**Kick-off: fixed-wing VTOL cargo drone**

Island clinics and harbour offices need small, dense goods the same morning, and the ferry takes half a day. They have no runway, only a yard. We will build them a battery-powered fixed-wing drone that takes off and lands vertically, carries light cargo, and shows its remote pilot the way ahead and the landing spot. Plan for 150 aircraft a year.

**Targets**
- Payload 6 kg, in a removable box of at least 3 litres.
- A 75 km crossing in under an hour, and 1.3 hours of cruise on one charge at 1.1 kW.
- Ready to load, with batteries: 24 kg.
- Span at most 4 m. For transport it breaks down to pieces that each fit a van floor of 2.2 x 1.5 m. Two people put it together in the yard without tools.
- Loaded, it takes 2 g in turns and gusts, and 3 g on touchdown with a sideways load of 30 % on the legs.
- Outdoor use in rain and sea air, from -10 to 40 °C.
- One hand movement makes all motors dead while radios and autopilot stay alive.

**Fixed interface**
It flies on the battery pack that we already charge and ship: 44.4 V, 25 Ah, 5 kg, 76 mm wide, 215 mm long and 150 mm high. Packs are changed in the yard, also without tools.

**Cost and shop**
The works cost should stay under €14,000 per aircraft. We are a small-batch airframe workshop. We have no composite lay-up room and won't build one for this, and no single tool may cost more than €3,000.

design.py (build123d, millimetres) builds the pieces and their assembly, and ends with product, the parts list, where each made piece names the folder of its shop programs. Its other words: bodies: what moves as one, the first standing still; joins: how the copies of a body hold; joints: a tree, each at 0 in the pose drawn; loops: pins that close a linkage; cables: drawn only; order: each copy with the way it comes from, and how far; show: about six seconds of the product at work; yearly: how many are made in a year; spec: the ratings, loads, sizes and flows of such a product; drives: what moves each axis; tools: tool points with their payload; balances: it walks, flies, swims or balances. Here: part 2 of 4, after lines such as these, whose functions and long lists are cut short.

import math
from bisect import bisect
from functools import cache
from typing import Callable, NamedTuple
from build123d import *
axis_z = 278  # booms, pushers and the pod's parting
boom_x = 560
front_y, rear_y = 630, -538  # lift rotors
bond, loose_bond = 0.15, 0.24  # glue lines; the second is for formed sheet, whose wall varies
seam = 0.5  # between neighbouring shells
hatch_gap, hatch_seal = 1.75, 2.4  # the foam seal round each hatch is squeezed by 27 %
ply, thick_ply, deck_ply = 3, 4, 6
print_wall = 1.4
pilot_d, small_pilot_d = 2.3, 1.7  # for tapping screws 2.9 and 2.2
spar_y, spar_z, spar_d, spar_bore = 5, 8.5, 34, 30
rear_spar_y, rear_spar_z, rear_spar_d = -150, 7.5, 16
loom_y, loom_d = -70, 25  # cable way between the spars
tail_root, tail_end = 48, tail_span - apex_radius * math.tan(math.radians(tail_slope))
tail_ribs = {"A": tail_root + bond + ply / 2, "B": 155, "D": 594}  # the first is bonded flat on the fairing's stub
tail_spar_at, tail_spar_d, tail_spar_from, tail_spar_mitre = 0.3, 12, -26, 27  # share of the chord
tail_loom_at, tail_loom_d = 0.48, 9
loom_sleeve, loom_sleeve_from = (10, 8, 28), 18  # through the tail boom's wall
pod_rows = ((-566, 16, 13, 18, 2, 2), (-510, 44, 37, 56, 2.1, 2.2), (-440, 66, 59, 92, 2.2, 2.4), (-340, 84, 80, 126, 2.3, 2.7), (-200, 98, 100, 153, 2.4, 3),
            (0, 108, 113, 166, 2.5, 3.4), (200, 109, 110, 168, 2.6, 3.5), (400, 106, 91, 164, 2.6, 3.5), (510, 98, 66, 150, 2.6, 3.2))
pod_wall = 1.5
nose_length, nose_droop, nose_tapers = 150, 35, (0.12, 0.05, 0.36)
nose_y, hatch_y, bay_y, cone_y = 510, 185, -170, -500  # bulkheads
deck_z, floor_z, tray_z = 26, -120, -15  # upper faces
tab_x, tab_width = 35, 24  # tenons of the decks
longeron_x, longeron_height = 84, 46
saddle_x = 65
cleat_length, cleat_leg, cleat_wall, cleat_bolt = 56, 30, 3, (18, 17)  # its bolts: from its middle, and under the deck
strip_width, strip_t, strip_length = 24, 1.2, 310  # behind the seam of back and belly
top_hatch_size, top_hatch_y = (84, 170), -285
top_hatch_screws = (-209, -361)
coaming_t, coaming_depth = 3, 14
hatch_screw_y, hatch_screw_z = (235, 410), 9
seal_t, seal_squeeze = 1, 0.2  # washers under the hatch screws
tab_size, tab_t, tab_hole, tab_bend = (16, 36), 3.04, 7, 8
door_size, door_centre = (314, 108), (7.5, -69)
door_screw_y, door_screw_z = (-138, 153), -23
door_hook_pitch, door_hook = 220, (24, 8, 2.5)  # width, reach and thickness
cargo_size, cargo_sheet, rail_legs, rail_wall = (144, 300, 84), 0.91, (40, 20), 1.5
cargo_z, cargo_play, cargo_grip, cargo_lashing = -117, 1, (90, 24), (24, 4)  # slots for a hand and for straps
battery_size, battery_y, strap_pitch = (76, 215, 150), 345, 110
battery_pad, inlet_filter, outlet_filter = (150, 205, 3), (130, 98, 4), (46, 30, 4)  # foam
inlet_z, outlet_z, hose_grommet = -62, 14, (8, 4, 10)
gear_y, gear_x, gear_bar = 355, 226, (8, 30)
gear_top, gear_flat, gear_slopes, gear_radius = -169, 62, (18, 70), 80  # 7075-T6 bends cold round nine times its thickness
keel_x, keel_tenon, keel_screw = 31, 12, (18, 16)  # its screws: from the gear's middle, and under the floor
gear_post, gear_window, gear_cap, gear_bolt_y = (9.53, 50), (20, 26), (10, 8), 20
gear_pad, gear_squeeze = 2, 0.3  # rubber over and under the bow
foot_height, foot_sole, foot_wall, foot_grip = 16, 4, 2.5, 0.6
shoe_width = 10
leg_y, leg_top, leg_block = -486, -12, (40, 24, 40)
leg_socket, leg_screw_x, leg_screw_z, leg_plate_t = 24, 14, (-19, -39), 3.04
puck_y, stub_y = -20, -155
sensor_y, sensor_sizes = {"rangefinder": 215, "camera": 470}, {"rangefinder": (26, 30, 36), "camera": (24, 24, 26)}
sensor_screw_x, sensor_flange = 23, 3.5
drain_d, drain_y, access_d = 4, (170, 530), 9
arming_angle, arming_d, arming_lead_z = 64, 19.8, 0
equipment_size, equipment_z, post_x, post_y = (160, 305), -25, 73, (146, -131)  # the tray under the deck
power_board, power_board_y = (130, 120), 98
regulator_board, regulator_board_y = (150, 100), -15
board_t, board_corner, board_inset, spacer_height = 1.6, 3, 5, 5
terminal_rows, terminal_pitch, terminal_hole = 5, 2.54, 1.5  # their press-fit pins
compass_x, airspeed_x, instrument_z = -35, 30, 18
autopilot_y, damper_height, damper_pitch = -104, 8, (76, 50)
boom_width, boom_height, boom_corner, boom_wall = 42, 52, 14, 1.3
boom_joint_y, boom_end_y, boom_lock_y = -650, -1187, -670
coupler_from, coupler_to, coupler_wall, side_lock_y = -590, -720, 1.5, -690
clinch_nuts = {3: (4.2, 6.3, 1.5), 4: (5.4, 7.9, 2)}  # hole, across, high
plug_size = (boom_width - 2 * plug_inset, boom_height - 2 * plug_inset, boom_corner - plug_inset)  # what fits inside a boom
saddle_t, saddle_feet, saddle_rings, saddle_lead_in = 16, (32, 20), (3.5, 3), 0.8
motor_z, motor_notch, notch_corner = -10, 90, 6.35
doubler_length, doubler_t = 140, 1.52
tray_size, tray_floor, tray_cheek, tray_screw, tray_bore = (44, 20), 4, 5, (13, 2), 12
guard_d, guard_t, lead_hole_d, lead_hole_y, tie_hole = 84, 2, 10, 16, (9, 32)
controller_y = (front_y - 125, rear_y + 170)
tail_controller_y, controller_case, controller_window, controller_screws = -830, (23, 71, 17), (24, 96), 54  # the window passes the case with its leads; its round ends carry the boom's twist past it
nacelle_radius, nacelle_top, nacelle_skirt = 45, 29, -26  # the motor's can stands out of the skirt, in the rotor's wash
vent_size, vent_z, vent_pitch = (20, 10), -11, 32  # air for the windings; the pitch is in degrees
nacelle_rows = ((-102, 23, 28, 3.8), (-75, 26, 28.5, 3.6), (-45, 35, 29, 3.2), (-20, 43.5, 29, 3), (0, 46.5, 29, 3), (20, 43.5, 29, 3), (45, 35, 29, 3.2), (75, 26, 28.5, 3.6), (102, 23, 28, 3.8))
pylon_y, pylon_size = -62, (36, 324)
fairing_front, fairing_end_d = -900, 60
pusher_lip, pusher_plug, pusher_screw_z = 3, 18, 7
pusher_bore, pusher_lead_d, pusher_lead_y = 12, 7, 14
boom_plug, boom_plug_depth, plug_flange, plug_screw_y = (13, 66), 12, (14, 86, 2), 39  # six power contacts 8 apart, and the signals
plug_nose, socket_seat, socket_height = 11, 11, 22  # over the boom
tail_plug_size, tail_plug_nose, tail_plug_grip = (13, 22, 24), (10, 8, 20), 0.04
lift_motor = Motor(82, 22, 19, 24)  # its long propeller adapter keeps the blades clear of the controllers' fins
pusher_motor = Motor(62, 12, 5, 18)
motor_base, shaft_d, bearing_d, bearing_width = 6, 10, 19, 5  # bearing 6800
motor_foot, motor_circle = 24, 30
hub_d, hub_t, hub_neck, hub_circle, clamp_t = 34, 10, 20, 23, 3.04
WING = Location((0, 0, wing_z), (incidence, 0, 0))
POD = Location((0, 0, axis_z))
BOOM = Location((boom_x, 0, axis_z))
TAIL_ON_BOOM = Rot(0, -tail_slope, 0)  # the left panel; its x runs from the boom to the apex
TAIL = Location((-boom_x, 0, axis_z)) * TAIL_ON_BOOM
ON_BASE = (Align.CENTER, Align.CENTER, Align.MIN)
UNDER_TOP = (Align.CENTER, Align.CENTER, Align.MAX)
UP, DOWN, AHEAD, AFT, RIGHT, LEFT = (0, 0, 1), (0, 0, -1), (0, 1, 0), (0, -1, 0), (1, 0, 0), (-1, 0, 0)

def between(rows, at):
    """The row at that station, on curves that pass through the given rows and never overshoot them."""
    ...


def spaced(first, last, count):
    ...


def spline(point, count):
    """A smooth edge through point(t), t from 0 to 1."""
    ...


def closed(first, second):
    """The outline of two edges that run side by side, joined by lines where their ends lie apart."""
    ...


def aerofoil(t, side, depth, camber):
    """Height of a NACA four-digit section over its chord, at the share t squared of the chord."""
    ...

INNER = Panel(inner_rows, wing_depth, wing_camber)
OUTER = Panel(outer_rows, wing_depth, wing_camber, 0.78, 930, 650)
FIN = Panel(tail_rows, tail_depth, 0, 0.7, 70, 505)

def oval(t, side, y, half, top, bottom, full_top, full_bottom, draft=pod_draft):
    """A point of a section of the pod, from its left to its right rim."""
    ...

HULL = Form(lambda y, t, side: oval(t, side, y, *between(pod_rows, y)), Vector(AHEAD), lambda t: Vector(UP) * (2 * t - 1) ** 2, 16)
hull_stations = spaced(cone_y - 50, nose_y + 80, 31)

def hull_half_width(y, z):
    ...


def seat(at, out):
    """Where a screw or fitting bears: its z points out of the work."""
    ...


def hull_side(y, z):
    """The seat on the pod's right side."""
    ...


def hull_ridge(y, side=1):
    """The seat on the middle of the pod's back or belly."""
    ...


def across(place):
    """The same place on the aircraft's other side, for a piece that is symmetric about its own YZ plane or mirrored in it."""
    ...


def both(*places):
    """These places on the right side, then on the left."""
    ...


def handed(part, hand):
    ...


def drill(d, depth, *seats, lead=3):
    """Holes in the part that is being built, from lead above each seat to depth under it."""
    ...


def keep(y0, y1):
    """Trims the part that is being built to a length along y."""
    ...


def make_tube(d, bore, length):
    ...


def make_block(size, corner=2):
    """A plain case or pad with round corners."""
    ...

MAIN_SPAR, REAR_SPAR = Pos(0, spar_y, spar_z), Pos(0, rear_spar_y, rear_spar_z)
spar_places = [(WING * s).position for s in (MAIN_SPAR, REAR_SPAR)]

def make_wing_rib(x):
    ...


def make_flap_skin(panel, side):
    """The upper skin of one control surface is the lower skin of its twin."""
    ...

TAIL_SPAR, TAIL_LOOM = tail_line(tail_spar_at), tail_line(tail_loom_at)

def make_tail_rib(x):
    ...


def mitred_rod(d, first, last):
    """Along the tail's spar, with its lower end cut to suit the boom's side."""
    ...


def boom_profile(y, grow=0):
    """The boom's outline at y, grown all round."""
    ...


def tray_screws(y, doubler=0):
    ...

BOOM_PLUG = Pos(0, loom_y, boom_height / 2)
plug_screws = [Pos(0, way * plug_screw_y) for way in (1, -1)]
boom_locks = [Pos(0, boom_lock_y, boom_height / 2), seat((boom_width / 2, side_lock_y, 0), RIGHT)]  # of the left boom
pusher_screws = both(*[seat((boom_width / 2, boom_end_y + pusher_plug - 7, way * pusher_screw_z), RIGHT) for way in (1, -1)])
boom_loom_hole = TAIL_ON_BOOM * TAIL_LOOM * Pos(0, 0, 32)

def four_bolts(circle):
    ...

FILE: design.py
motor_bolts, hub_bolts = four_bolts(motor_circle), four_bolts(hub_circle)  # M4 and M3
tray_taps = [Pos(0, 0, -motor_z) * s for s in tray_screws(0)]
lead_holes, tie_holes = [(0, way * lead_hole_y) for way in (1, -1)], [(a * tie_hole[0], b * tie_hole[1]) for a in (1, -1) for b in (1, -1)]


def make_motor_tray():
    """Its floor runs on over the motor's rim; the leads come up through it, and are tied down on it."""
    with BuildPart() as part:
        with BuildSketch():
            Circle(guard_d / 2)
            Rectangle(plug_size[0], guard_d, mode=Mode.INTERSECT)
        extrude(amount=guard_t)
        Box(plug_size[0], *tray_size, align=ON_BASE)
        with Locations((0, 0, tray_floor)):
            Box(plug_size[0] - 2 * tray_cheek, *tray_size, align=ON_BASE, mode=Mode.SUBTRACT)
        for d, places in ((4.5, motor_bolts + tie_holes), (lead_hole_d, lead_holes), (tray_bore, [(0, 0)])):
            drill(d, tray_floor + 1, *[Pos(x, y, tray_floor) for x, y in places])
        drill(4, tray_cheek + 2, *tray_taps)
    return part.part


PUSHER = Location(Plane((0, boom_end_y - pusher_lip, 0), x_dir=RIGHT, z_dir=AFT))
pusher_taps = [PUSHER.inverse() * s for s in pusher_screws]
pusher_pocket = (plug_size[0] - 2 * tray_cheek, plug_size[1] - 6, 7)


def make_pusher_mount():
    """Plugs the tail boom; the motor stands on z = 0."""
    with BuildPart() as part:
        with BuildSketch():
            RectangleRounded(boom_width, boom_height, boom_corner)
        extrude(amount=-pusher_lip)
        with BuildSketch():
            RectangleRounded(*plug_size)
        extrude(amount=-pusher_lip - pusher_plug)
        with BuildSketch(Plane.XY.offset(-tray_floor)):
            RectangleRounded(*pusher_pocket)
        extrude(amount=-pusher_plug, mode=Mode.SUBTRACT)
        drill(4.5, tray_floor + 1, *[Pos(x, y) for x, y in motor_bolts])
        drill(pusher_bore, tray_floor + 1, Pos())
        drill(pusher_lead_d, tray_floor + 1, Pos(0, -pusher_lead_y))
        drill(4, tray_cheek + 3, *pusher_taps)
    return part.part


def cut_vents(*steps):
    """Slots in the nacelle that is being built, so many pitches round from its right and from its left."""
    for angle in (side * (90 + step * vent_pitch) for step in steps for side in (1, -1)):
        with BuildSketch(Plane.XZ.rotated((0, 0, angle)).offset(lift_motor.can / 2 - 3)) as slot:
            with Locations((0, vent_z)):
                SlotOverall(*vent_size)
        extrude(slot.sketch, 20, mode=Mode.SUBTRACT)


def make_front_nacelle():
    def dome(wall):
        radius, height = nacelle_radius - wall, nacelle_top + 1 - wall - motor_z
        with BuildSketch(Plane.XZ) as sketch:
            with BuildLine():
                Spline((radius, motor_z), (0.76 * radius, motor_z + 0.74 * height), (0, motor_z + height), tangents=((0, 1), (-1, 0)))
                Polyline((0, motor_z + height), (0, nacelle_skirt - wall), (radius, nacelle_skirt - wall), (radius, motor_z))
            make_face()
        return sketch.sketch

    with BuildPart() as part:
        revolve(dome(0), Axis.Z)
        revolve(dome(print_wall), Axis.Z, mode=Mode.SUBTRACT)
        extrude(boom_profile(-10, print_wall + bond), nacelle_radius)  # the collar that is bonded on the boom
        with Locations((0, 0, motor_z + 1)):
            Cylinder(nacelle_radius - print_wall - 0.5, boom_height, align=UNDER_TOP, mode=Mode.SUBTRACT)
        extrude(boom_profile(0, bond), 2 * nacelle_radius, mode=Mode.SUBTRACT)
        drill(9, 3, *tray_screws(0), lead=30)
        cut_vents(-1, 0, 1, 2)
    return part.part


def nacelle_point(y, t, side):
    """Below the boom's middle, its flanks fall straight."""
    half, top, full = between(nacelle_rows, y)
    return oval(t, side, y, half, top, -2 * nacelle_skirt, full, 6, draft=0)


NACELLE = HULL._replace(point=nacelle_point)


def make_rear_nacelle():
    """A hood that is set on the boom from above."""
    end = nacelle_rows[-1][0]
    with BuildPart() as part:
        add(NACELLE.body(spaced(-end, end, 9)))
        add(NACELLE.body(spaced(-end, end, 9), print_wall) & Box(200, 2 * end - 24, 200, mode=Mode.PRIVATE), mode=Mode.SUBTRACT)
        split(bisect_by=Plane.XY.offset(nacelle_skirt))
        with BuildSketch(Plane.XZ):
            with Locations((0, boom_height / 2 + bond)):
                RectangleRounded(boom_width + 2 * bond, 2 * boom_height, boom_corner + bond, align=(Align.CENTER, Align.MAX))
        extrude(amount=end + 1, both=True, mode=Mode.SUBTRACT)
        drill(9, 0, *tray_screws(0), lead=30)
        cut_vents(-1, 0, 1)
    return part.part


pylon_floor = 2.5


def make_pylon():
    """Bonded round the saddles, which it fairs in, and holds the boom's socket; it lies along x = 0 in the boom's frame."""
    with BuildPart() as part:
        with BuildSketch(Plane.XY.offset(boom_height / 2 - 5)):
            with Locations((0, pylon_y)):
                Ellipse(pylon_size[0] / 2, pylon_size[1] / 2)
        extrude(amount=42)
        with BuildSketch(Plane.XY.offset(boom_height / 2 + pylon_floor)):
            with Locations((0, pylon_y)):
                Ellipse(pylon_size[0] / 2 - print_wall, pylon_size[1] / 2 - 6)
            with Locations(*[(0, loom_y + s.position.Y) for s in plug_screws]):  # two bridges for the socket
                Rectangle(pylon_size[0], 7, mode=Mode.SUBTRACT)
        extrude(amount=42, mode=Mode.SUBTRACT)
        extrude(boom_profile(200, 2 * bond), 500, mode=Mode.SUBTRACT)
        section = INNER.form.outline(boom_x - pylon_size[0] / 4, -seam).moved(BOOM.inverse() * WING * Pos(-pylon_size[0], 0, 0))
        extrude(Face(section), 3 * pylon_size[0], dir=RIGHT, mode=Mode.SUBTRACT)
        split(bisect_by=Plane(BOOM.inverse() * WING), keep=Keep.BOTTOM)
        for spar, foot in zip(spar_places, saddle_feet):
            with Locations((0, spar.Y, boom_height / 2)):
                Box(saddle_t + 2 * bond, foot + 2 * bond, 10, mode=Mode.SUBTRACT)
        with BuildSketch(Plane(BOOM_PLUG)):
            RectangleRounded(plug_flange[0] + 3, plug_flange[1] + 3, 3)
        extrude(amount=socket_seat, both=True, mode=Mode.SUBTRACT)
        drill(pilot_d, 10, *[BOOM_PLUG * s * seat((0, 0, socket_seat), DOWN) for s in plug_screws])
    return part.part


@cache
def make_tail_fairing(hand=1):
    """Sleeves the tail boom, carries the panel's root and swells to the pusher."""
    if hand < 0:
        return handed(make_tail_fairing(), hand)
    end, wall = boom_end_y - pusher_lip, 1.2
    with BuildPart() as part:
        with BuildSketch(Plane.XZ.offset(-end)) as mouth:
            RectangleRounded(fairing_end_d, fairing_end_d + 1, fairing_end_d / 2 - 0.5)
        loft([mouth.sketch, boom_profile(end + 90, wall + bond)])
        extrude(boom_profile(fairing_front, wall + bond), fairing_front - end - 90)
        add(FIN.form.body(spaced(0, tail_root, 3)).moved(TAIL_ON_BOOM))
        add(FIN.form.body(spaced(5, tail_root - 2, 3), wall, 0.9).moved(TAIL_ON_BOOM), mode=Mode.SUBTRACT)
        add(mitred_rod(tail_spar_d + 3, tail_spar_from - seam - wall, 0).moved(TAIL_ON_BOOM * TAIL_SPAR))  # caps the spar's end
        extrude(boom_profile(fairing_front + 1, bond), fairing_front - end + 2, mode=Mode.SUBTRACT)
        add(mitred_rod(tail_spar_d + 2 * bond, tail_spar_from - seam, tail_root + 10).moved(TAIL_ON_BOOM * TAIL_SPAR), mode=Mode.SUBTRACT)
        drill(loom_sleeve[0] + 2 * bond, 18, boom_loom_hole, lead=25)
        drill(8.5, 3, *pusher_screws, lead=10)
    return part.part


def stack_top(motor):
    return motor_base + 1.5 + motor.stack


def hub_face(motor):
    return stack_top(motor) + 5.5 + motor.hub


def bearing_places(motor):
    return [Pos(0, 0, z) for z in (1, stack_top(motor) - bearing_width)]


def make_motor_base(motor):
    """The motor's foot with its bearing tube; it is bolted on at z = 0."""
    with BuildPart() as part:
        Cylinder(motor_foot, motor_base, align=ON_BASE)
        Cylinder(12, stack_top(motor), align=ON_BASE)
        Hole(bearing_d / 2 - 1.5)
        drill(bearing_d, bearing_width + 1, seat((0, 0, 0), DOWN))
        drill(bearing_d, bearing_width, Pos(0, 0, stack_top(motor)))
        drill(4, motor_base + 1, *[Pos(x, y, motor_base) for x, y in motor_bolts], lead=1)
    return part.part


def make_motor_stator(motor):
    """Wound teeth on a solid ring."""
    radius = motor.can / 2 - 4
    with BuildPart() as part:
        with BuildSketch(Plane.XY.offset(stack_top(motor))):
            Circle(radius - 10)
            with PolarLocations(radius - 6, motor.teeth):
                Rectangle(12, 5.5)
            Circle(radius, mode=Mode.INTERSECT)
            Circle(12, mode=Mode.SUBTRACT)
        extrude(amount=-motor.stack)
    return part.part


def make_motor_bell(motor):
    """Magnet ring, vented end plate, propeller hub and shaft."""
    plate = stack_top(motor) + 1.5
    with BuildPart() as part:
        with Locations((0, 0, motor_base + 1)):
            Cylinder(motor.can / 2, plate + 3 - motor_base, align=ON_BASE)
        chamfer(part.edges().sort_by(Axis.Z)[-1], 2)
        with Locations((0, 0, plate)):
            Cylinder(motor.can / 2 - 3.5, plate, align=UNDER_TOP, mode=Mode.SUBTRACT)
            Cylinder(hub_neck / 2, hub_face(motor) - plate, align=ON_BASE)
            with PolarLocations((motor.can + hub_d) / 4 - 2.5, 6):
                Cylinder((motor.can - hub_d) / 4 - 3.5, 10, mode=Mode.SUBTRACT)
        with Locations((0, 0, hub_face(motor))):
            Cylinder(hub_d / 2 - 1, min(motor.hub, hub_t), align=UNDER_TOP)
        with Locations((0, 0, 1)):
            Cylinder(shaft_d / 2, hub_face(motor) + hub_t - 2, align=ON_BASE)
        drill(3, 8.5, *[Pos(x, y, hub_face(motor)) for x, y in hub_bolts])
    return part.part


@cache
def make_propeller(size, blade, hand=1):
    """Pulls toward +z while it turns anticlockwise about z (hand 1) or clockwise (-1)."""
    if hand < 0:
        return handed(make_propeller(size, blade), hand)

    def section(share):
        chord, thick = between(blade, share)
        radius = share * size[0] / 2
        twist = math.degrees(math.atan(size[1] / (2 * math.pi * radius))) * min(max(radius - hub_d / 2, 0) / 70, 1)
        point = lambda t, side: Vector(0, chord * (0.42 - t * t), chord * aerofoil(t, side, thick / chord, 0.02) + side * 0.25 * t * t)
        return closed(spline(lambda t: point(t, 1), 4), spline(lambda t: point(t, -1), 4)).moved(Pos(radius, 0, 0) * Rot(twist, 0, 0))

    one = Solid.make_loft([section(s) for s in spaced(blade[0][0], 1, 12)])
    with BuildPart() as part:
        Cylinder(hub_d / 2, hub_t)
        add([one, one.rotate(Axis.Z, 180)])
        Hole(shaft_d / 2 + 0.03)
        with Locations(*hub_bolts):
            Hole(1.6)
    return part.part


def make_propeller_clamp():
    with BuildPart() as part:
        with BuildSketch():
            Circle(hub_d / 2 - 1)
            Circle(4, mode=Mode.SUBTRACT)
            with Locations(*hub_bolts):
                Circle(1.7, mode=Mode.SUBTRACT)
        extrude(amount=clamp_t)
    return part.part


def make_motor_controller():
    """Its case stands inside the boom, its finned flange outside, under z = 0."""
    with BuildPart() as part:
        add(make_block(controller_case, 4))
        with BuildSketch():
            RectangleRounded(controller_window[0] + 3, 2 * controller_screws + 9, 5)
            with Locations((0, controller_screws), (0, -controller_screws)):
                Circle(1.6, mode=Mode.SUBTRACT)
        extrude(amount=-2)
        with GridLocations(4.5, 1, 6, 1):
            Box(1.5, controller_window[1], 6, align=UNDER_TOP)
    return part.part


def plug_key(grow=0):
    """The outline of the plug's nose; its two cut corners let it in one way round only."""
    with BuildSketch() as sketch:
        Rectangle(boom_plug[0] - 3 + 2 * grow, boom_plug[1] - 5 + 2 * grow)
        chamfer(sketch.vertices().group_by(Axis.Y)[-1], 3)
    return sketch.sketch


def make_boom_plug():
    """Its flange is screwed on the boom, at z = 0."""
    with BuildPart() as part:
        extrude(plug_key(), plug_nose)
        chamfer(part.edges().group_by(Axis.Z)[-1], 1)
        add(make_block(plug_flange))
        with Locations((0, 0, -boom_plug_depth)):
            add(make_block((*boom_plug, boom_plug_depth), 4))
        drill(3.2, 1, *plug_screws)
    return part.part


def make_boom_socket():
    """Its flange floats under the pylon's bridges; the boom is home on its saddles 1 before the halves bottom."""
    with BuildPart() as part:
        with Locations((0, 0, plug_flange[2] + 1)):
            add(make_block((*boom_plug, socket_height - plug_flange[2] - 1), 3))
        with Locations((0, 0, socket_seat - plug_flange[2])):
            add(make_block(plug_flange))
        extrude(plug_key(0.1), plug_nose + 1, mode=Mode.SUBTRACT)
        drill(3.2, 0, *plug_screws, lead=socket_height)  # its floating bushes aren't drawn
    return part.part


def make_tail_socket():
    """Its mouth is y = 0."""
    with BuildPart() as part:
        Box(*tail_plug_size, align=(Align.CENTER, Align.MIN, Align.CENTER))
        Box(*tail_plug_nose, align=(Align.CENTER, Align.MIN, Align.CENTER), mode=Mode.SUBTRACT)
    return part.part


def make_tail_plug():
    """Hangs on the tail's leads, and is pushed home by hand before the tail goes on."""
    with BuildPart() as part:
        Box(*tail_plug_size, align=(Align.CENTER, Align.MAX, Align.CENTER))
        Box(tail_plug_nose[0] + tail_plug_grip, *tail_plug_nose[1:], align=(Align.CENTER, Align.MIN, Align.CENTER))
    return part.part


# ---------------------------------------------------------------- Pod

spar_holes = [seat((120, p.Y, p.Z - axis_z), RIGHT) for p in spar_places]
LOOM_HOLE = seat((120, loom_y, (WING * Pos(0, loom_y, spar_z)).position.Z - axis_z), RIGHT)
back_holes = list(zip((spar_d + 1, rear_spar_d + 1, loom_d), (*spar_holes, LOOM_HOLE)))
hatch_screws = both(*[hull_side(y, hatch_screw_z) for y in hatch_screw_y])
door_screws = [hull_side(y, door_screw_z) for y in door_screw_y]
top_screws = [hull_ridge(y) for y in top_hatch_screws]
half_ply = thick_ply / 2
shell_end, shell_front = cone_y - half_ply, nose_y + half_ply
tray_posts, post_length = [(x, y) for x in (post_x, -post_x) for y in post_y], deck_z - deck_ply - equipment_z
# d, x, y; a driver reaches the equipment tray's screws through the last four
belly_holes = [(13, 0, leg_y), (22, 0, sensor_y["rangefinder"]), (14, 0, sensor_y["camera"]), (drain_d, 0, drain_y[0]), *[(access_d, x, y) for x, y in tray_posts]]
keel_top, gear_post_x = floor_z - deck_ply, keel_x + (deck_ply + gear_post[0]) / 2


@cache
def hull_skin(side):
    return HULL.skin(hull_stations, side, pod_wall)


def door_outline(grow):
    with BuildSketch(Plane.YZ) as sketch:
        with Locations(door_centre):
            RectangleRounded(door_size[0] + 2 * grow, door_size[1] + 2 * grow, 8 + grow)
    return sketch.sketch


def top_hatch_outline(grow):
    with BuildSketch() as sketch:
        with Locations((0, top_hatch_y)):
            RectangleRounded(top_hatch_size[0] + 2 * grow, top_hatch_size[1] + 2 * grow, 20 + grow)
    return sketch.sketch


def gear_openings():
    with BuildSketch() as sketch:
        with Locations((gear_post_x, gear_y), (-gear_post_x, gear_y)):
            RectangleRounded(gear_post[0] + 2.6, gear_post[1] + 2.6, 3.3)
    return sketch.sketch


def make_belly():
    with BuildPart() as part:
        add(hull_skin(-1))
        keep(shell_end, shell_front)
        extrude(door_outline(hatch_gap), 150, mode=Mode.SUBTRACT)
        for d, x, y in belly_holes:
            drill(d, 150, seat((x, y, -180), DOWN))
        extrude(gear_openings(), -200, mode=Mode.SUBTRACT)
    return part.part


def make_back():
    with BuildPart() as part:
        add(hull_skin(1))
        keep(shell_end, hatch_y)
        extrude(top_hatch_outline(hatch_gap), 150, mode=Mode.SUBTRACT)
        for d, hole in back_holes:
            drill(d, 240, hole)
        drill(6.3, 4, hull_ridge(puck_y), hull_ridge(stub_y))
    return part.part


strip_y, strip_bond = {"front": (hatch_y + bay_y) / 2, "rear": (bay_y + cone_y) / 2}, {"front": bond, "rear": loose_bond}


@cache
def make_seam_strip(place, hand=1):
    """Laps the rims of back and belly from inside, between two bulkheads, and holds them in line."""
    if hand < 0:
        return handed(make_seam_strip(place), hand)
    stations = spaced(strip_y[place] - strip_length / 2, strip_y[place] + strip_length / 2, 17)
    with BuildPart() as part:
        for y in stations:
            inside = lambda z, depth: (hull_half_width(y, z) - depth / Plane(hull_side(y, z)).z_dir.X, z)
            with BuildSketch(Plane.XZ.offset(-y)):
                with BuildLine():
                    for z in (strip_width / 2, -strip_width / 2):
                        outer, inner = (ThreePointArc(*(inside(k * z, pod_wall + strip_bond[place] + depth) for k in (0, 0.5, 1))) for depth in (0, strip_t))
                        Line(outer @ 1, inner @ 1)
                make_face()
        loft()
    return part.part


def battery_hatch_outline(grow):
    inset = hatch_gap - grow
    with BuildSketch(Plane.YZ) as sketch:
        with Locations(((hatch_y + shell_front) / 2, inset)):
            Rectangle(shell_front - hatch_y - 2 * inset, 150, align=(Align.CENTER, Align.MIN))
    return sketch.sketch


def make_battery_hatch():
    with BuildPart() as part:
        add(hull_skin(1))
        extrude(battery_hatch_outline(0), 150, both=True, mode=Mode.INTERSECT)
        drill(4.5, 4, *hatch_screws)
    return part.part


def make_hatch_seal(side, outline, both_sides=False):
    """Stuck on the rim of an opening, at its free width. Its grip on the rim isn't drawn"""
    with BuildPart() as part:
        add(HULL.skin(hull_stations, side, pod_wall + bond, -bond))
        extrude(outline(hatch_gap), 150, both=both_sides, mode=Mode.INTERSECT)
        extrude(outline(hatch_gap - hatch_seal), 150, both=both_sides, mode=Mode.SUBTRACT)
    return part.part


def make_top_hatch():
    with BuildPart() as part:
        add(hull_skin(1))
        extrude(top_hatch_outline(0), 150, mode=Mode.INTERSECT)
        drill(3.3, 4, *top_screws)
    return part.part


door_sill = door_centre[1] - door_size[1] / 2
door_hooks = [Vector(hull_half_width(y, door_sill), y, door_sill) for y in (door_centre[0] + way * door_hook_pitch / 2 for way in (-1, 1))]


def make_cargo_door():
    """Two hooks go behind the sill and two screws hold the top; a rib over each hook keeps the cargo box in."""
    width, reach, thick = door_hook

    def pad(y, low, high, outer, inner):
        with BuildPart() as layer:
            add(HULL.skin(spaced(y - width, y + width, 3), -1, inner, outer))
            with Locations((0, y, low)):
                Box(300, width, high - low, align=(Align.MIN, Align.CENTER, Align.MIN), mode=Mode.INTERSECT)
        return layer.part

    with BuildPart() as part:
        add(hull_skin(-1))
        extrude(door_outline(0), 150, mode=Mode.INTERSECT)
        for hook in door_hooks:
            add(pad(hook.Y, door_sill + 3, door_sill + 13, pod_wall / 2, pod_wall + thick))
            add(pad(hook.Y, door_sill - reach, door_sill + 12, pod_wall + seam, pod_wall + seam + thick))
            with BuildSketch(Plane.XZ.offset(-hook.Y)):
                low, high, stop = door_sill + 8, door_sill + 26, cargo_size[0] / 2 + cargo_play
                Polygon((stop, low), *[(hull_half_width(hook.Y, z) - 1, z) for z in (low, high)], (stop, low + 10), align=None)
            extrude(amount=thick / 2, both=True)
        drill(4.5, 4, *door_screws)
    return part.part


def make_top_hatch_frame():
    """A ledge for the hatch, bonded under the back, with a coaming round its opening."""
    def opening(grow):
        with BuildSketch() as sketch:
            with Locations((0, top_hatch_y)):
                RectangleRounded(top_hatch_size[0] - 10 + 2 * grow, top_hatch_size[1] - 30 + 2 * grow, 15 + grow)
        return sketch.sketch

    stations = spaced(top_hatch_y - 100, top_hatch_y + 100, 5)
    with BuildPart() as coaming:
        add(HULL.skin(stations, 1, pod_wall + coaming_depth, pod_wall + 1))
        extrude(opening(coaming_t), 150, mode=Mode.INTERSECT)
    with BuildPart() as part:
        add(HULL.skin(stations, 1, pod_wall + 2.3, pod_wall + loose_bond))
        extrude(top_hatch_outline(hatch_gap + 7), 150, mode=Mode.INTERSECT)
        add(coaming.part)
        extrude(opening(0), 150, mode=Mode.SUBTRACT)
        with Locations(*[s * Pos(0, 0, -pod_wall - 1) for s in top_screws]):
            Cylinder(4, 8, align=UNDER_TOP)
        drill(pilot_d, 12, *top_screws)
    return part.part


def make_hatch_tab():
    """Bonded inside the belly, and bent over the parting; a hatch screw runs into the nut at its free end, at the origin."""
    knee = Vector(-hatch_screw_z, 0)
    with BuildPart() as part:
        with BuildSketch(Plane.YZ):
            with BuildLine():
                FilletPolyline((tab_hole, 0), knee, knee - Vector(tab_size[1] - tab_hole - hatch_screw_z, 0).rotate(Axis.Z, tab_bend), radius=2 * tab_t)
                offset(amount=tab_t, side=Side.LEFT)
            make_face()
        extrude(amount=tab_size[0] / 2, both=True)
        drill(clinch_nuts[4][0], tab_t + 1, Pos())
    return part.part


def make_door_tab():
    """Bonded inside the belly; a door screw runs into the nut at its free end, at the origin."""
    with BuildPart() as part:
        with BuildSketch():
            with Locations((0, tab_hole - tab_size[1] / 2)):
                RectangleRounded(*tab_size, 4)
            Circle(clinch_nuts[4][0] / 2, mode=Mode.SUBTRACT)
        extrude(amount=-tab_t)
    return part.part


def tab_place(screw, way):
    """Behind the shell at a screw, with the tab's long end that way."""
    out = Plane(screw).z_dir
    return Location(Plane(screw.position - out * (pod_wall + bond), x_dir=out.cross(Vector(way)), z_dir=out))


def nose_point(angle, t, side, wall=0):
    """The nose closes like an ellipsoid, leaves the pod without a crease, and droops."""
    half, top, bottom, *full = pod_rows[-1][1:]
    run, size = math.sin(math.radians(angle)), math.cos(math.radians(angle))
    sizes = [(v - wall) * size * (1 - taper * run) for v, taper in zip((half, top, bottom), nose_tapers)]
    return oval(t, side, nose_y + (nose_length - wall) * run, *sizes, *(2 + (n - 2) * size for n in full)) - Vector(0, 0, nose_droop * run)


def nose_section(angle, wall):
    return closed(*(spline(lambda t: nose_point(angle, t, side, wall), HULL.count) for side in (1, -1)))


nose_angles = spaced(-6, 84, 16)
PITOT = seat((0, nose_y + nose_length * math.sin(math.radians(nose_angles[-1])), -nose_droop * math.sin(math.radians(nose_angles[-1]))), AHEAD)
inlet_d, air_inlets = 20, both(seat((28, nose_y + nose_length, -95), AHEAD))
NOSE_DRAIN = seat((0, drain_y[1], -pod_rows[-1][3] - 6), DOWN)
ARMING = seat(nose_point(arming_angle, 0.5, 1), Vector(RIGHT).cross(nose_point(arming_angle + 1, 0.5, 1) - nose_point(arming_angle - 1, 0.5, 1)))


def nose_body(wall):
    return Solid.make_loft([nose_section(a, wall) for a in nose_angles])


def make_nose_ring():
    """Bonded into the nose's rim, and onto the bulkhead."""
    front = Plane.XZ.offset(-shell_front - thick_ply)
    outer, inner = (front.to_local_coords(section(nose_body(pod_wall + depth), front)) for depth in (0.1, 10))
    with BuildPart() as part:
        with BuildSketch(front):
            add(outer)
            add(inner, mode=Mode.SUBTRACT)
        extrude(amount=thick_ply)
    return part.part


def make_nose():
    with BuildPart() as part:
        add(nose_body(0))
        add(nose_body(pod_wall), mode=Mode.SUBTRACT)
        keep(shell_front + bond, nose_y + nose_length + 1)
        drill(6.3, 5, PITOT)
        drill(inlet_d, nose_length - 20, *air_inlets)
        drill(drain_d, 16, NOSE_DRAIN)
        drill(arming_d + 0.2, 6, ARMING)
    return part.part


def make_pitot():
    with BuildPart() as part:
        Cylinder(3, 55, align=ON_BASE)
        fillet(part.edges().sort_by(Axis.Z)[-1], 2)
        Cylinder(5, 3, align=ON_BASE)
        Cylinder(3, 20, align=UNDER_TOP)
        Hole(0.75)
    return part.part


cone_end = pod_rows[0][0]


def make_tail_cone():
    with BuildPart() as part:
        add(HULL.body(spaced(cone_end, shell_end - bond, 5)))
        add(HULL.body(spaced(cone_end - 1, shell_end - 2, 5), pod_wall), mode=Mode.SUBTRACT)
        extrude(Face(HULL.outline(shell_end, 7)), 3, dir=AFT, mode=Mode.SUBTRACT)  # leaves a flange for the bond
    return part.part


def make_air_outlet():
    """A dark ring with a barred mouth, bonded on the tail cone's end."""
    with BuildPart() as part:
        extrude(Face(HULL.outline(cone_end - bond)), 4, dir=AFT)
        with BuildSketch(Plane.XZ.offset(-cone_end)):
            with Locations((0, -2.5)):
                Circle(11.5)
                Rectangle(30, 2.6, mode=Mode.SUBTRACT)
                Rectangle(2.6, 30, mode=Mode.SUBTRACT)
                Circle(4, mode=Mode.SUBTRACT)
        extrude(amount=5, mode=Mode.SUBTRACT)
    return part.part


# Of each bulkhead: the decks that are tenoned in it (upper face, thickness), and its openings (width, height, z)
bulkhead_decks = {nose_y: [(floor_z, deck_ply)], hatch_y: [(floor_z, deck_ply), (deck_z, deck_ply)], bay_y: [(deck_z, deck_ply), (tray_z, thick_ply)], cone_y: []}
bulkhead_openings = {nose_y: [(120, 90, inlet_z)], hatch_y: [(130, 105, -50), (110, 52, 62), (40, 20, -146)], bay_y: [(120, 60, -65), (84, 48, 58), (100, 20, 3)], cone_y: [(36, 20, outlet_z)]}
leg_screws = both(*[seat((leg_screw_x, shell_end - leg_plate_t, z), AFT) for z in leg_screw_z])


def make_bulkhead(y):
    narrower = Plane.XZ.offset(-y - math.copysign(half_ply, y))
    outline = narrower.to_local_coords(section(HULL.body(hull_stations, pod_wall + (0.1 if y > cone_y else 0.03)), narrower))
    with BuildPart() as part:
        with BuildSketch(Plane.XZ):
            add(outline)
            for width, height, z in bulkhead_openings[y]:
                with Locations((0, z)):
                    RectangleRounded(width, height, min(height / 2 - 1, 18), mode=Mode.SUBTRACT)
            for z, thick in bulkhead_decks[y]:
                with Locations((tab_x, z - thick / 2), (-tab_x, z - thick / 2)):
                    Rectangle(tab_width + bond, thick + bond, mode=Mode.SUBTRACT)
            if y >= hatch_y:
                with Locations((keel_x, keel_top), (-keel_x, keel_top)):
                    Rectangle(deck_ply + bond, keel_tenon + bond / 2, align=(Align.CENTER, Align.MAX), mode=Mode.SUBTRACT)
            if y == nose_y:
                with Locations((0, instrument_z), (0, arming_lead_z)):
                    Circle(hose_grommet[0] / 2 + 0.05, mode=Mode.SUBTRACT)
            if y > cone_y:
                with Locations(*[(x, deck_z - deck_ply - longeron_height / 2) for x in (longeron_x, -longeron_x)]):
                    Rectangle(thick_ply + bond, longeron_height + bond, mode=Mode.SUBTRACT)
            else:
                with Locations(*[(s.position.X, s.position.Z) for s in leg_screws]):
                    Circle(2.25, mode=Mode.SUBTRACT)
        extrude(amount=thick_ply / 2, both=True)
    return part.part


def make_leg_plate():
    """Backs the tail bulkhead, and spreads the rear leg's moment to its rim."""
    back = Plane.XZ.offset(leg_plate_t - shell_end)
    outline = back.to_local_coords(section(HULL.body(hull_stations, 7.5), back))
    width, height, z = bulkhead_openings[cone_y][0]
    with BuildPart() as part:
        with BuildSketch(Plane.XZ):
            add(outline)
            with Locations((0, z)):
                RectangleRounded(width, height, height / 2 - 1, mode=Mode.SUBTRACT)
            with Locations(*[(s.position.X, s.position.Z) for s in leg_screws]):
                Circle(2.25, mode=Mode.SUBTRACT)
        extrude(amount=leg_plate_t)
    return part.part


def deck_outline(edge, tenons):
    """A deck from its right edge, (x, y) from back to front, with two tenons into each bulkhead named."""
    with BuildSketch() as sketch:
        Polygon(*edge, *[(-x, y) for x, y in reversed(edge)], align=None)
        with Locations(*[(x, y) for x in (tab_x, -tab_x) for y in tenons]):
            Rectangle(tab_width, thick_ply)
    return sketch.sketch


def board_holes(size, y=0):
    return [(a * (size[0] / 2 - board_inset), y + b * (size[1] / 2 - board_inset)) for a in (1, -1) for b in (1, -1)]


deck_bolts = both(*[seat((saddle_x, p.Y, deck_z - deck_ply), DOWN) for p in spar_places])
board_bolts = board_holes(power_board, power_board_y) + board_holes(regulator_board, regulator_board_y)
sensor_screws = [(x, y) for y in sensor_y.values() for x in (sensor_screw_x, -sensor_screw_x)]


def make_wing_deck():
    with BuildPart() as part:
        with BuildSketch():
            add(deck_outline([(longeron_x + 6, bay_y + half_ply), (longeron_x + 6, hatch_y - half_ply)], (bay_y, hatch_y)))
            with Locations(*[(s.position.X, s.position.Y) for s in deck_bolts]):
                Circle(3.3, mode=Mode.SUBTRACT)
            with Locations(*tray_posts):
                Circle(2.25, mode=Mode.SUBTRACT)
            with Locations((0, power_board_y + 2)):  # cable ways
                RectangleRounded(112, power_board[1], 15, mode=Mode.SUBTRACT)
            with Locations((0, loom_y)):
                RectangleRounded(90, 104, 15, mode=Mode.SUBTRACT)
        extrude(amount=-deck_ply)
    return part.part


strap_y = (battery_y + strap_pitch / 2, battery_y - strap_pitch / 2)
strap_width, strap_t = 20, 1.2
battery_half = battery_size[0] + 0.5


def make_battery_floor():
    with BuildPart() as part:
        with BuildSketch():
            add(deck_outline([(battery_half + 4, hatch_y + half_ply), (battery_half + 4, nose_y - 85), (58, nose_y - half_ply)], (hatch_y, nose_y)))
            with Locations(*[(x, y) for x in (battery_half + 5, -battery_half - 5) for y in strap_y]):
                Rectangle(10, strap_width + 2, mode=Mode.SUBTRACT)
            for name, y in sensor_y.items():
                with Locations((0, y)):
                    RectangleRounded(sensor_sizes[name][0] + 1, sensor_sizes[name][1] + 1, 1, mode=Mode.SUBTRACT)
            with Locations(*sensor_screws):
                Circle(pilot_d / 2, mode=Mode.SUBTRACT)
        extrude(amount=-deck_ply)
    return part.part


tray_end = -330


def make_radio_tray():
    """Tenoned in the bay's bulkhead, and bonded to the belly along its edges."""
    edge = [(HULL.under(y, 1 - math.atan(-(tray_z - thick_ply) / between(pod_rows, y)[2]) / math.pi, -1, pod_wall + 0.2).X, y) for y in spaced(tray_end, bay_y - half_ply, 8)]
    with BuildPart() as part:
        with BuildSketch():
            add(deck_outline(edge, (bay_y,)))
        extrude(amount=-thick_ply)
    return part.part


def make_equipment_tray():
    """Carries both boards and the autopilot, and is the cargo box's lid; it comes down and out through the door."""
    with BuildPart() as part:
        with BuildSketch():
            with Locations((0, door_centre[0])):
                RectangleRounded(*equipment_size, 6)
            with Locations(*board_bolts):
                Circle(1.7, mode=Mode.SUBTRACT)
            with Locations(*tray_posts):
                Circle(2.25, mode=Mode.SUBTRACT)
        extrude(amount=-thick_ply)
    return part.part


def make_tray_post():
    with BuildPart() as part:
        with BuildSketch():
            RegularPolygon(3.5, 6, major_radius=False)
        extrude(amount=post_length)
        drill(4, 12, Pos(0, 0, post_length), seat((0, 0, 0), DOWN))
    return part.part


def make_longeron():
    with BuildPart() as part:
        with BuildSketch(Plane.YZ):
            with Locations(((nose_y + bay_y) / 2, 0)):
                Rectangle(nose_y - bay_y + thick_ply, longeron_height, align=(Align.CENTER, Align.MAX))
            with Locations(*[(spar_places[0].Y + way * cleat_bolt[0], -cleat_bolt[1]) for way in (1, -1)]):
                Circle(2.1, mode=Mode.SUBTRACT)
        extrude(amount=half_ply, both=True)
    return part.part


def make_autopilot_tray():
    with BuildPart() as part:
        with BuildSketch():
            RectangleRounded(damper_pitch[0] + 24, damper_pitch[1] + 16, 8)
        extrude(amount=ply)
    return part.part


def make_board(size, terminals=()):
    with BuildPart() as part:
        with BuildSketch():
            RectangleRounded(*size, board_corner)
            with Locations(*board_holes(size)):
                Circle(1.6, mode=Mode.SUBTRACT)
            for x, y in terminals:
                with Locations((x, y), (-x, y)), GridLocations(terminal_pitch, terminal_pitch, terminal_rows, terminal_rows):
                    Circle(terminal_hole / 2, mode=Mode.SUBTRACT)
        extrude(amount=board_t)
    return part.part


rail_length = 130


def make_angle(length, foot, upright, wall=rail_wall):
    """Lies along x, with its corner on the axis."""
    with BuildPart() as part:
        with BuildSketch(Plane.YZ):
            Rectangle(foot, wall, align=Align.MIN)
            Rectangle(wall, upright, align=Align.MIN)
        extrude(amount=length / 2, both=True)
    return part.part


CLEAT = Location(Plane((longeron_x - half_ply, spar_places[0].Y, deck_z - deck_ply), x_dir=AFT, z_dir=DOWN))
CLEAT_HANGER = Pos(0, longeron_x - half_ply - saddle_x, cleat_wall)
cleat_screws = [seat((way * cleat_bolt[0], cleat_wall, cleat_bolt[1]), AHEAD) for way in (1, -1)]


def make_wing_cleat():
    """Hangs a longeron on the bolt of a main saddle."""
    with BuildPart() as part:
        add(make_angle(cleat_length, cleat_leg, cleat_leg, cleat_wall))
        drill(6.6, cleat_wall + 1, CLEAT_HANGER)
        drill(4.2, cleat_wall + 1, *cleat_screws)
    return part.part


def make_cargo_guide():
    """Lies in a rail's corner; the box slides along it, up to its finger."""
    width = door_centre[0] - cargo_size[1] / 2 - cargo_play - (bay_y + half_ply + rail_wall)
    stop, mouth = -cargo_size[0] / 2 - cargo_play, rail_length / 2
    with BuildPart() as part:
        with BuildSketch():
            Polygon((stop - 5, 0), (mouth, 0), (mouth, width - 4), (mouth - 15, width), (stop, width), (stop, width + 8), (stop - 5, width + 8), align=None)
        extrude(amount=deck_ply / 2, both=True)
    return part.part


cargo_bend = 1
cargo_slots = [(0, cargo_size[2] - 26, cargo_grip), *[(way * cargo_size[1] / 3, cargo_size[2] - 26, cargo_lashing) for way in (1, -1)]]  # y, z, size


def make_cargo_box():
    """A folded tray with open corners."""
    outer = cargo_bend + cargo_sheet
    with BuildPart() as part:
        for plane, width, length in ((Plane.XZ, cargo_size[0], cargo_size[1]), (Plane.YZ, cargo_size[1], cargo_size[0])):
            with BuildSketch(plane) as sketch:
                Rectangle(width, cargo_size[2], align=(Align.CENTER, Align.MIN))
                fillet(sketch.vertices().group_by(Axis.Y)[0], outer)
                with Locations((0, cargo_sheet)):
                    RectangleRounded(width - 2 * cargo_sheet, 2 * cargo_size[2], cargo_bend, align=(Align.CENTER, Align.MIN), mode=Mode.SUBTRACT)
            extrude(amount=length / 2 - outer, both=True)
        with BuildSketch(Plane.YZ):
            for y, z, size in cargo_slots:
                with Locations((y, z)):
                    SlotOverall(*size)
        extrude(amount=cargo_size[0], both=True, mode=Mode.SUBTRACT)
    return part.part


def make_battery():
    with BuildPart() as part:
        Box(*battery_size, align=ON_BASE)
        fillet(part.edges().filter_by(Axis.Y), 4)
    return part.part


def make_battery_pad():
    return make_block(battery_pad, 8)


def make_inlet_filter():
    return make_block(inlet_filter, 16)


def make_outlet_filter():
    return make_block(outlet_filter, 10)


def make_battery_strap():
    with BuildPart() as part:
        with BuildSketch(Plane.XZ) as sketch:
            with Locations((0, -deck_ply)):
                Rectangle(2 * battery_half, battery_size[2] + battery_pad[2] + deck_ply, align=(Align.CENTER, Align.MIN))
            fillet(sketch.vertices().group_by(Axis.Y)[-1], 4)
            inside = sketch.face()
            offset(amount=strap_t)
            add(inside, mode=Mode.SUBTRACT)
        extrude(amount=strap_width / 2, both=True)
    return part.part


def make_sensor(size, lens, reach):
    """Its flange lies on z = 0, and it looks down."""
    with BuildPart() as part:
        Box(*size, align=UNDER_TOP)
        Cylinder(lens / 2, reach, align=UNDER_TOP)
        add(make_block((2 * sensor_screw_x + 8, size[1], sensor_flange)))
        drill(3.2, sensor_flange, Pos(sensor_screw_x, 0, sensor_flange), Pos(-sensor_screw_x, 0, sensor_flange))
    return part.part


def make_arming_socket():
    with BuildPart() as part:
        Cylinder(arming_d / 2, 20, align=UNDER_TOP)
        Cylinder(12, 2, align=ON_BASE)
        drill(14, 12, Pos())
    return part.part


def make_arming_plug():
    with BuildPart() as part:
        Cylinder(7, 14, align=UNDER_TOP)
        Cylinder(9, 4, align=ON_BASE)
        Box(4, 16, 14, align=ON_BASE)
    return part.part

# ---------------------------------------------------------------- Landing gear

def gear_path():
    """Corners of the bow's middle line in x and z, from the middle out to the right foot."""
    first, second = (math.radians(a) for a in gear_slopes)
    top, sole = gear_top - gear_bar[0] / 2, foot_sole * math.sin(second) + (gear_bar[0] / 2 + foot_wall) * math.cos(second) - axis_z
    run = (top - sole - (gear_x - gear_flat) * math.tan(second)) / (math.tan(first) - math.tan(second))
    return [Vector(gear_flat, top), Vector(gear_flat + run, top - run * math.tan(first)), Vector(gear_x, sole)]


def make_landing_bow():
    """The spring of the main gear; it is clamped, and has no holes."""
    corners = gear_path()
    with BuildPart() as part:
        with BuildLine(Plane.XZ) as path:
            FilletPolyline(*[(-p.X, p.Y) for p in reversed(corners)], *[(p.X, p.Y) for p in corners], radius=gear_radius)
        with BuildSketch(Plane(path.line @ 0, x_dir=AHEAD, z_dir=path.line % 0)):
            Rectangle(gear_bar[1], gear_bar[0])
        sweep()
    return part.part


gear_jaw = gear_bar[0] + 2 * (gear_pad - gear_squeeze)
gear_cap_z = gear_top - (gear_bar[0] + gear_jaw) / 2
gear_post_length = keel_top - gear_cap_z
GEAR_POST = Pos(gear_post_x, gear_y, gear_cap_z)
gear_bolts = [seat((0, way * gear_bolt_y, 0), DOWN) for way in (1, -1)]
gear_bolt_depth = 12
keel_screws = [seat((-gear_post[0] / 2, way * keel_screw[0], gear_post_length - keel_screw[1]), LEFT) for way in (1, -1)]
keel_holes = [(gear_y + s.position.Y, gear_cap_z + s.position.Z) for s in keel_screws]


def make_keel():
    """With the floor above it and the belly below, it carries the gear's load to both bulkheads."""
    first, last = hatch_y + half_ply, nose_y - half_ply
    flank = Plane.YZ.offset(keel_x + deck_ply / 2)
    room = flank.to_local_coords(section(HULL.body(hull_stations, pod_wall + 0.1), flank))
    with BuildPart() as part:
        with BuildSketch(Plane.YZ):
            add(room)
            with Locations(((first + last) / 2, keel_top)):
                Rectangle(last - first, 100, align=(Align.CENTER, Align.MAX), mode=Mode.INTERSECT)
                Rectangle(last - first + 2 * thick_ply, keel_tenon, align=(Align.CENTER, Align.MAX))
            with Locations(*[(y, keel_top) for y in strap_y]):
                SlotOverall(strap_width + 8, 6, mode=Mode.SUBTRACT)
            with Locations(*keel_holes):
                Circle(2.1, mode=Mode.SUBTRACT)
        extrude(amount=deck_ply / 2, both=True)
    return part.part


def make_gear_post():
    """Bonded and screwed on a keel's flank, with its head under the floor; the bow lies in its jaw."""
    with BuildPart() as part:
        with BuildSketch(Plane.YZ):
            RectangleRounded(gear_post[1], gear_post_length, 1, align=(Align.CENTER, Align.MIN))
            RectangleRounded(gear_bar[1] + 0.4, 2 * gear_jaw, 1, mode=Mode.SUBTRACT)
            with Locations((0, (gear_jaw + gear_post_length) / 2)):
                RectangleRounded(*gear_window, 6, mode=Mode.SUBTRACT)
        extrude(amount=gear_post[0] / 2, both=True)
        drill(4, gear_bolt_depth, *gear_bolts)
        drill(3.3, gear_bolt_depth + 2, *gear_bolts)
        drill(4, gear_post[0] + 1, *keel_screws)
    return part.part


def make_gear_cap():
    """Drawn home on its post, it squeezes the two pads."""
    with BuildPart() as part:
        Box(gear_cap[0], gear_post[1], gear_cap[1], align=UNDER_TOP)
        drill(4.5, 1, *gear_bolts, lead=gear_cap[1] + 1)
    return part.part


def make_gear_pad():
    return make_block((gear_cap[0], gear_bar[1] - 2, gear_pad), 1)


FOOT = Pos(gear_path()[-1].X, gear_y, gear_path()[-1].Y) * Rot(0, gear_slopes[-1] - 90, 0)


def make_foot():
    """A rubber cap for flat bar; the bar's end stands on z = 0."""
    with BuildPart() as part:
        with Locations((0, 0, -foot_sole)):
            Box(gear_bar[0] + 2 * foot_wall, gear_bar[1] + 2 * foot_wall, foot_height, align=ON_BASE)
        fillet(part.edges().filter_by(Axis.Z), foot_wall)
        Box(gear_bar[0] - foot_grip, gear_bar[1] - foot_grip, foot_height, align=ON_BASE, mode=Mode.SUBTRACT)
    return part.part


leg_block_screws = [Pos(0, -leg_y, -leg_top) * s * Pos(0, 0, -thick_ply - leg_plate_t) for s in leg_screws]
LEG_MOUTH = seat((0, 0, -leg_block[2]), DOWN)
strut_length = axis_z + leg_top - leg_block[2] + leg_socket - foot_sole
strut_d, strut_tip, strut_plain, strut_thread = 12, 6, 64, 16
leg_bore = strut_d + 0.1


def make_leg_block():
    """The socket takes the strut's bending, the M8 above it only its thrust."""
    with BuildPart() as part:
        Box(*leg_block, align=UNDER_TOP)
        drill(8, leg_block[2] + 1, Pos())
        drill(leg_bore, leg_socket, LEG_MOUTH)
        with Locations((0, 0, leg_socket - leg_block[2])):
            Cone(leg_bore / 2, 0, 0.3 * leg_bore, align=ON_BASE, mode=Mode.SUBTRACT)
        drill(4, leg_block[1] + 1, *leg_block_screws)
    return part.part


def make_rear_strut():
    """Stands on z = 0; its shank lies in the leg block's socket, and its M8 draws it home."""
    with BuildPart() as part:
        with BuildSketch(Plane.XZ):
            Polygon((0, 0), (strut_tip / 2 - 1, 0), (strut_tip / 2, 1), (strut_d / 2, strut_length - strut_plain), (strut_d / 2, strut_length), (3.1, strut_length), (3.1, strut_length + 3),
                    (4, strut_length + 3), (4, strut_length + strut_thread - 1), (3, strut_length + strut_thread), (0, strut_length + strut_thread), align=None)
        revolve(axis=Axis.Z)
    return part.part


blade_rows = ((14, 26, 0.36), (230, 80, 0.215))  # height over the floor, chord, thickness over chord
strut_at = 0.32  # share of the blade's chord


def make_rear_foot():
    """A rubber shoe of 90 Shore A that bears on the blade's end; the strut's tip guides it in an open bore and ends its travel."""
    height, chord, _ = blade_rows[0]
    with BuildPart() as part:
        with BuildSketch():
            with Locations((0, chord * (strut_at - 0.5))):
                SlotOverall(chord, shoe_width, rotation=90)
        extrude(amount=height - bond)
        fillet(part.edges().group_by(Axis.Z)[0], 1)
        Hole((strut_tip - foot_grip / 2) / 2)
    return part.part


def make_leg_blade():
    """Fairs the strut in, from the belly down; bonded on last, it keeps the strut from unscrewing."""
    def section(z):
        chord, depth = between(blade_rows, z)
        thick = between([(r[0], r[1] * r[2]) for r in blade_rows], z)[0]
        point = lambda t, side: Vector(chord * aerofoil(t, side, thick / chord, 0) + side * 0.5 * t * t, chord * (strut_at - t * t), z)
        return closed(spline(lambda t: point(t, 1), 6), spline(lambda t: point(t, -1), 6))

    with BuildPart() as part:
        add(Solid.make_loft([section(z) for z in spaced(blade_rows[0][0], blade_rows[1][0] + 20, 3)]))
        add(HULL.body(spaced(leg_y - 70, leg_y + 40, 5), -seam).moved(Pos(0, -leg_y, axis_z)), mode=Mode.SUBTRACT)
        with BuildSketch(Plane.XZ):
            with Locations((0, foot_sole)):
                Polygon((0, 1), (strut_tip / 2 + bond, 1), (strut_d / 2 + bond, strut_length - strut_plain), (strut_d / 2 + bond, axis_z), (0, axis_z), align=None)
        revolve(axis=Axis.Z, mode=Mode.SUBTRACT)
    return part.part


# ---------------------------------------------------------------- Standard fasteners

screw_heads = {("ISO4762", 3): (5.5, 3, 2.5), ("ISO4762", 4): (7, 4, 3), ("ISO4762", 6): (10, 6, 5), ("ISO7380", 3): (5.7, 1.65, 2), ("ISO7380", 4): (7.6, 2.2, 2.5), ("ISO7380", 6): (10.5, 3.3, 4),
               ("TAPPING", 2.2): (4.2, 1.8, 1.3), ("TAPPING", 2.9): (5.5, 2.4, 1.8)}  # across, high, key


@cache
def make_screw(kind, d, length):
    across_head, high, key = screw_heads[kind, d]
    with BuildPart() as part:
        if kind == "ISO4762":
            Cylinder(across_head / 2, high, align=ON_BASE)
        else:
            with BuildSketch(Plane.XZ):
                Polygon((0, 0), (across_head / 2, 0), (across_head / 2, 0.25 * high), (0.42 * across_head, 0.62 * high), (0.28 * across_head, high), (0, high), align=None)
            revolve(axis=Axis.Z)
        Cylinder(d / 2, length, align=UNDER_TOP)
        with BuildSketch(Plane.XY.offset(high)):
            RegularPolygon(key / 2, 6, major_radius=False)
        extrude(amount=-0.55 * high, mode=Mode.SUBTRACT)
    return part.part


def make_thumb_screw(collar, length):
    """M4, DIN 464 with a collar, DIN 653 with a low one."""
    with BuildPart() as part:
        with Locations((0, 0, collar)):
            Cylinder(8, 3.5, align=ON_BASE)
        chamfer(part.edges().filter_by(GeomType.CIRCLE), 0.4)
        Cylinder(4, collar, align=ON_BASE)
        Cylinder(2, length, align=UNDER_TOP)
    return part.part


def make_nut(d, insert=0):
    """ISO4032, or ISO10511 with the height over its nylon insert."""
    flats, high = {3: (5.5, 2.4), 4: (7, 3.2)}[d]
    with BuildPart() as part:
        with BuildSketch():
            RegularPolygon(flats / 2, 6, major_radius=False)
        extrude(amount=high)
        if insert:
            Cylinder(flats / 2 - 0.15, insert, align=ON_BASE)
        Hole(d / 2)
    return part.part


def make_clinch_nut(d):
    hole, across_body, high = clinch_nuts[d]
    with BuildPart() as part:
        Cylinder(across_body / 2, high, align=ON_BASE)
        Cylinder(hole / 2, 0.9, align=UNDER_TOP)
        Hole(d / 2)
    return part.part


# ---------------------------------------------------------------- Places

lift_seats = both(*[BOOM * Pos(0, y, motor_z) * Rot(0, 180, 0) for y in (front_y, rear_y)])  # front right, rear right, front left, rear left
pusher_seats = both(BOOM * PUSHER)
lift_hubs = [s * Pos(0, 0, hub_face(lift_motor) + hub_t / 2) * Rot(180, 0, 90) for s in lift_seats]
pusher_hubs = [s * Pos(0, 0, hub_face(pusher_motor) + hub_t / 2) * Rot(180, 0, 0) for s in pusher_seats]
clamps = [s * Pos(0, 0, hub_face(m) + hub_t) for m, seats in ((lift_motor, lift_seats), (pusher_motor, pusher_seats)) for s in seats]
controller_places = (*controller_y, tail_controller_y)
panels = ((WING, OUTER), (TAIL, FIN))
on_panels = lambda place: [p for frame, panel in panels for p in both(frame * place(panel))]  # right and left aileron, right and left ruddervator
on_booms = lambda *places: both(*[BOOM * p for p in places])
on_wing = lambda x, place=Pos(): both(WING * Pos(x, 0, 0) * place)
in_pod = lambda x, y, z: POD * Pos(x, y, z)
TURNED = Rot(0, 180, 0)
LEFT_WING, RIGHT_TAIL = across(WING), across(TAIL)
WING_LOCK = REAR_SPAR * seat((0, 0, -rear_spar_d / 2), DOWN)
tab_places = [tab_place(s, way) for s, way in zip(hatch_screws + door_screws, [DOWN] * 4 + [AFT, AHEAD])]
board_seats = [in_pod(x, y, equipment_z) for x, y in board_bolts]
board_z = equipment_z + spacer_height
under_tray = lambda x, y: POD * seat((x, y, equipment_z - thick_ply), DOWN)
behind_nose = lambda x, z: POD * Location(Plane((x, nose_y - half_ply, z), x_dir=RIGHT, z_dir=AFT))
autopilot_z, autopilot_size = equipment_z + damper_height + ply, (94, 46, 30)
radio_x, radio_y, radio_size = 29, top_hatch_y, (48, 62, 16)
TAIL_PLUG = Pos(0, coupler_to, coupler_wall + (tail_plug_size[2] - plug_size[1]) / 2)
apex_plug_x, apex_plug_size = tail_ribs["D"] - 4.5, (12, tail_loom_d, tail_loom_d - 2 * bond)
tail_locks = both(*[across(BOOM) * s for s in boom_locks])
tray_screw_seats = on_booms(*tray_screws(front_y), *tray_screws(rear_y, doubler_t))
on_posts = lambda *places: both(*[POD * GEAR_POST * p for p in places])
on_cleats = lambda *places: both(*[POD * CLEAT * p for p in places])
cleat_nuts = on_cleats(*[s * Pos(0, 0, -cleat_wall - thick_ply) * TURNED for s in cleat_screws])
keel_seats = on_posts(*[s * Pos(0, 0, deck_ply) for s in keel_screws])
deck_washer = (18, 6.4, 1.6)

if __name__ == "__main__":
    screw, bearing = make_screw, make_tube(bearing_d, shaft_d, bearing_width)
    flap_skins = {(panel, side): make_flap_skin(panel, side) for panel in (OUTER, FIN) for side in (1, -1)}
    copies = lambda part, places: [place * part for place in places]
    wing_rib_pair = lambda x: copies(make_wing_rib(x), on_wing(x))
    tail_rib_pair = lambda x: copies(make_tail_rib(x), both(TAIL * Pos(x, 0)))
    assembly = Compound(children=[
        # Pod
        POD * make_belly(),  # Belly-1
        POD * make_back(),  # Back-1
        POD * make_seam_strip("front"),  # Right front seam strip-1
        POD * make_seam_strip("front", -1),  # Left front seam strip-1
        POD * make_seam_strip("rear"),  # Right rear seam strip-1
        POD * make_seam_strip("rear", -1),  # Left rear seam strip-1
        POD * make_nose(),  # Nose-1
        POD * make_nose_ring(),  # Nose ring-1
        POD * make_battery_hatch(),  # Battery hatch-1
        POD * make_top_hatch(),  # Top hatch-1
        POD * make_top_hatch_frame(),  # Top hatch frame-1
        POD * make_cargo_door(),  # Cargo door-1
        POD * make_tail_cone(),  # Tail cone-1
        POD * make_air_outlet(),  # Air outlet-1
        POD * make_hatch_seal(1, battery_hatch_outline, both_sides=True),  # Battery hatch seal-1
        POD * make_hatch_seal(1, top_hatch_outline),  # Top hatch seal-1
        POD * make_hatch_seal(-1, door_outline),  # Cargo door seal-1
        *copies(make_hatch_tab(), [POD * s for s in tab_places[:4]]),  # Hatch tab
        *copies(make_door_tab(), [POD * s for s in tab_places[4:]]),  # Door tab
        *copies(make_clinch_nut(4), [POD * s * seat((0, 0, -tab_t), DOWN) for s in tab_places]),  # Tab nut
        *copies(make_tube(9, 3.8, seal_t), [POD * s * Pos(0, 0, -seal_squeeze) for s in (*hatch_screws, *door_screws)]),  # Sealing washer
        *copies(make_thumb_screw(1.5, 8), [POD * s * Pos(0, 0, seal_t - seal_squeeze) for s in (*hatch_screws, *door_screws)]),  # Hatch screw, nylon lock patch
        *copies(screw("TAPPING", 2.9, 9.5), [POD * s for s in top_screws]),  # Top hatch screw
        in_pod(0, nose_y, 0) * make_bulkhead(nose_y),  # Nose bulkhead-1
        in_pod(0, hatch_y, 0) * make_bulkhead(hatch_y),  # Hatch bulkhead-1
        in_pod(0, bay_y, 0) * make_bulkhead(bay_y),  # Bay bulkhead-1
        in_pod(0, cone_y, 0) * make_bulkhead(cone_y),  # Tail bulkhead-1
        in_pod(0, 0, deck_z) * make_wing_deck(),  # Wing deck-1
        in_pod(0, 0, floor_z) * make_battery_floor(),  # Battery floor-1
        in_pod(0, 0, tray_z) * make_radio_tray(),  # Radio tray-1
        *copies(make_longeron(), both(in_pod(longeron_x, 0, deck_z - deck_ply))),  # Longeron
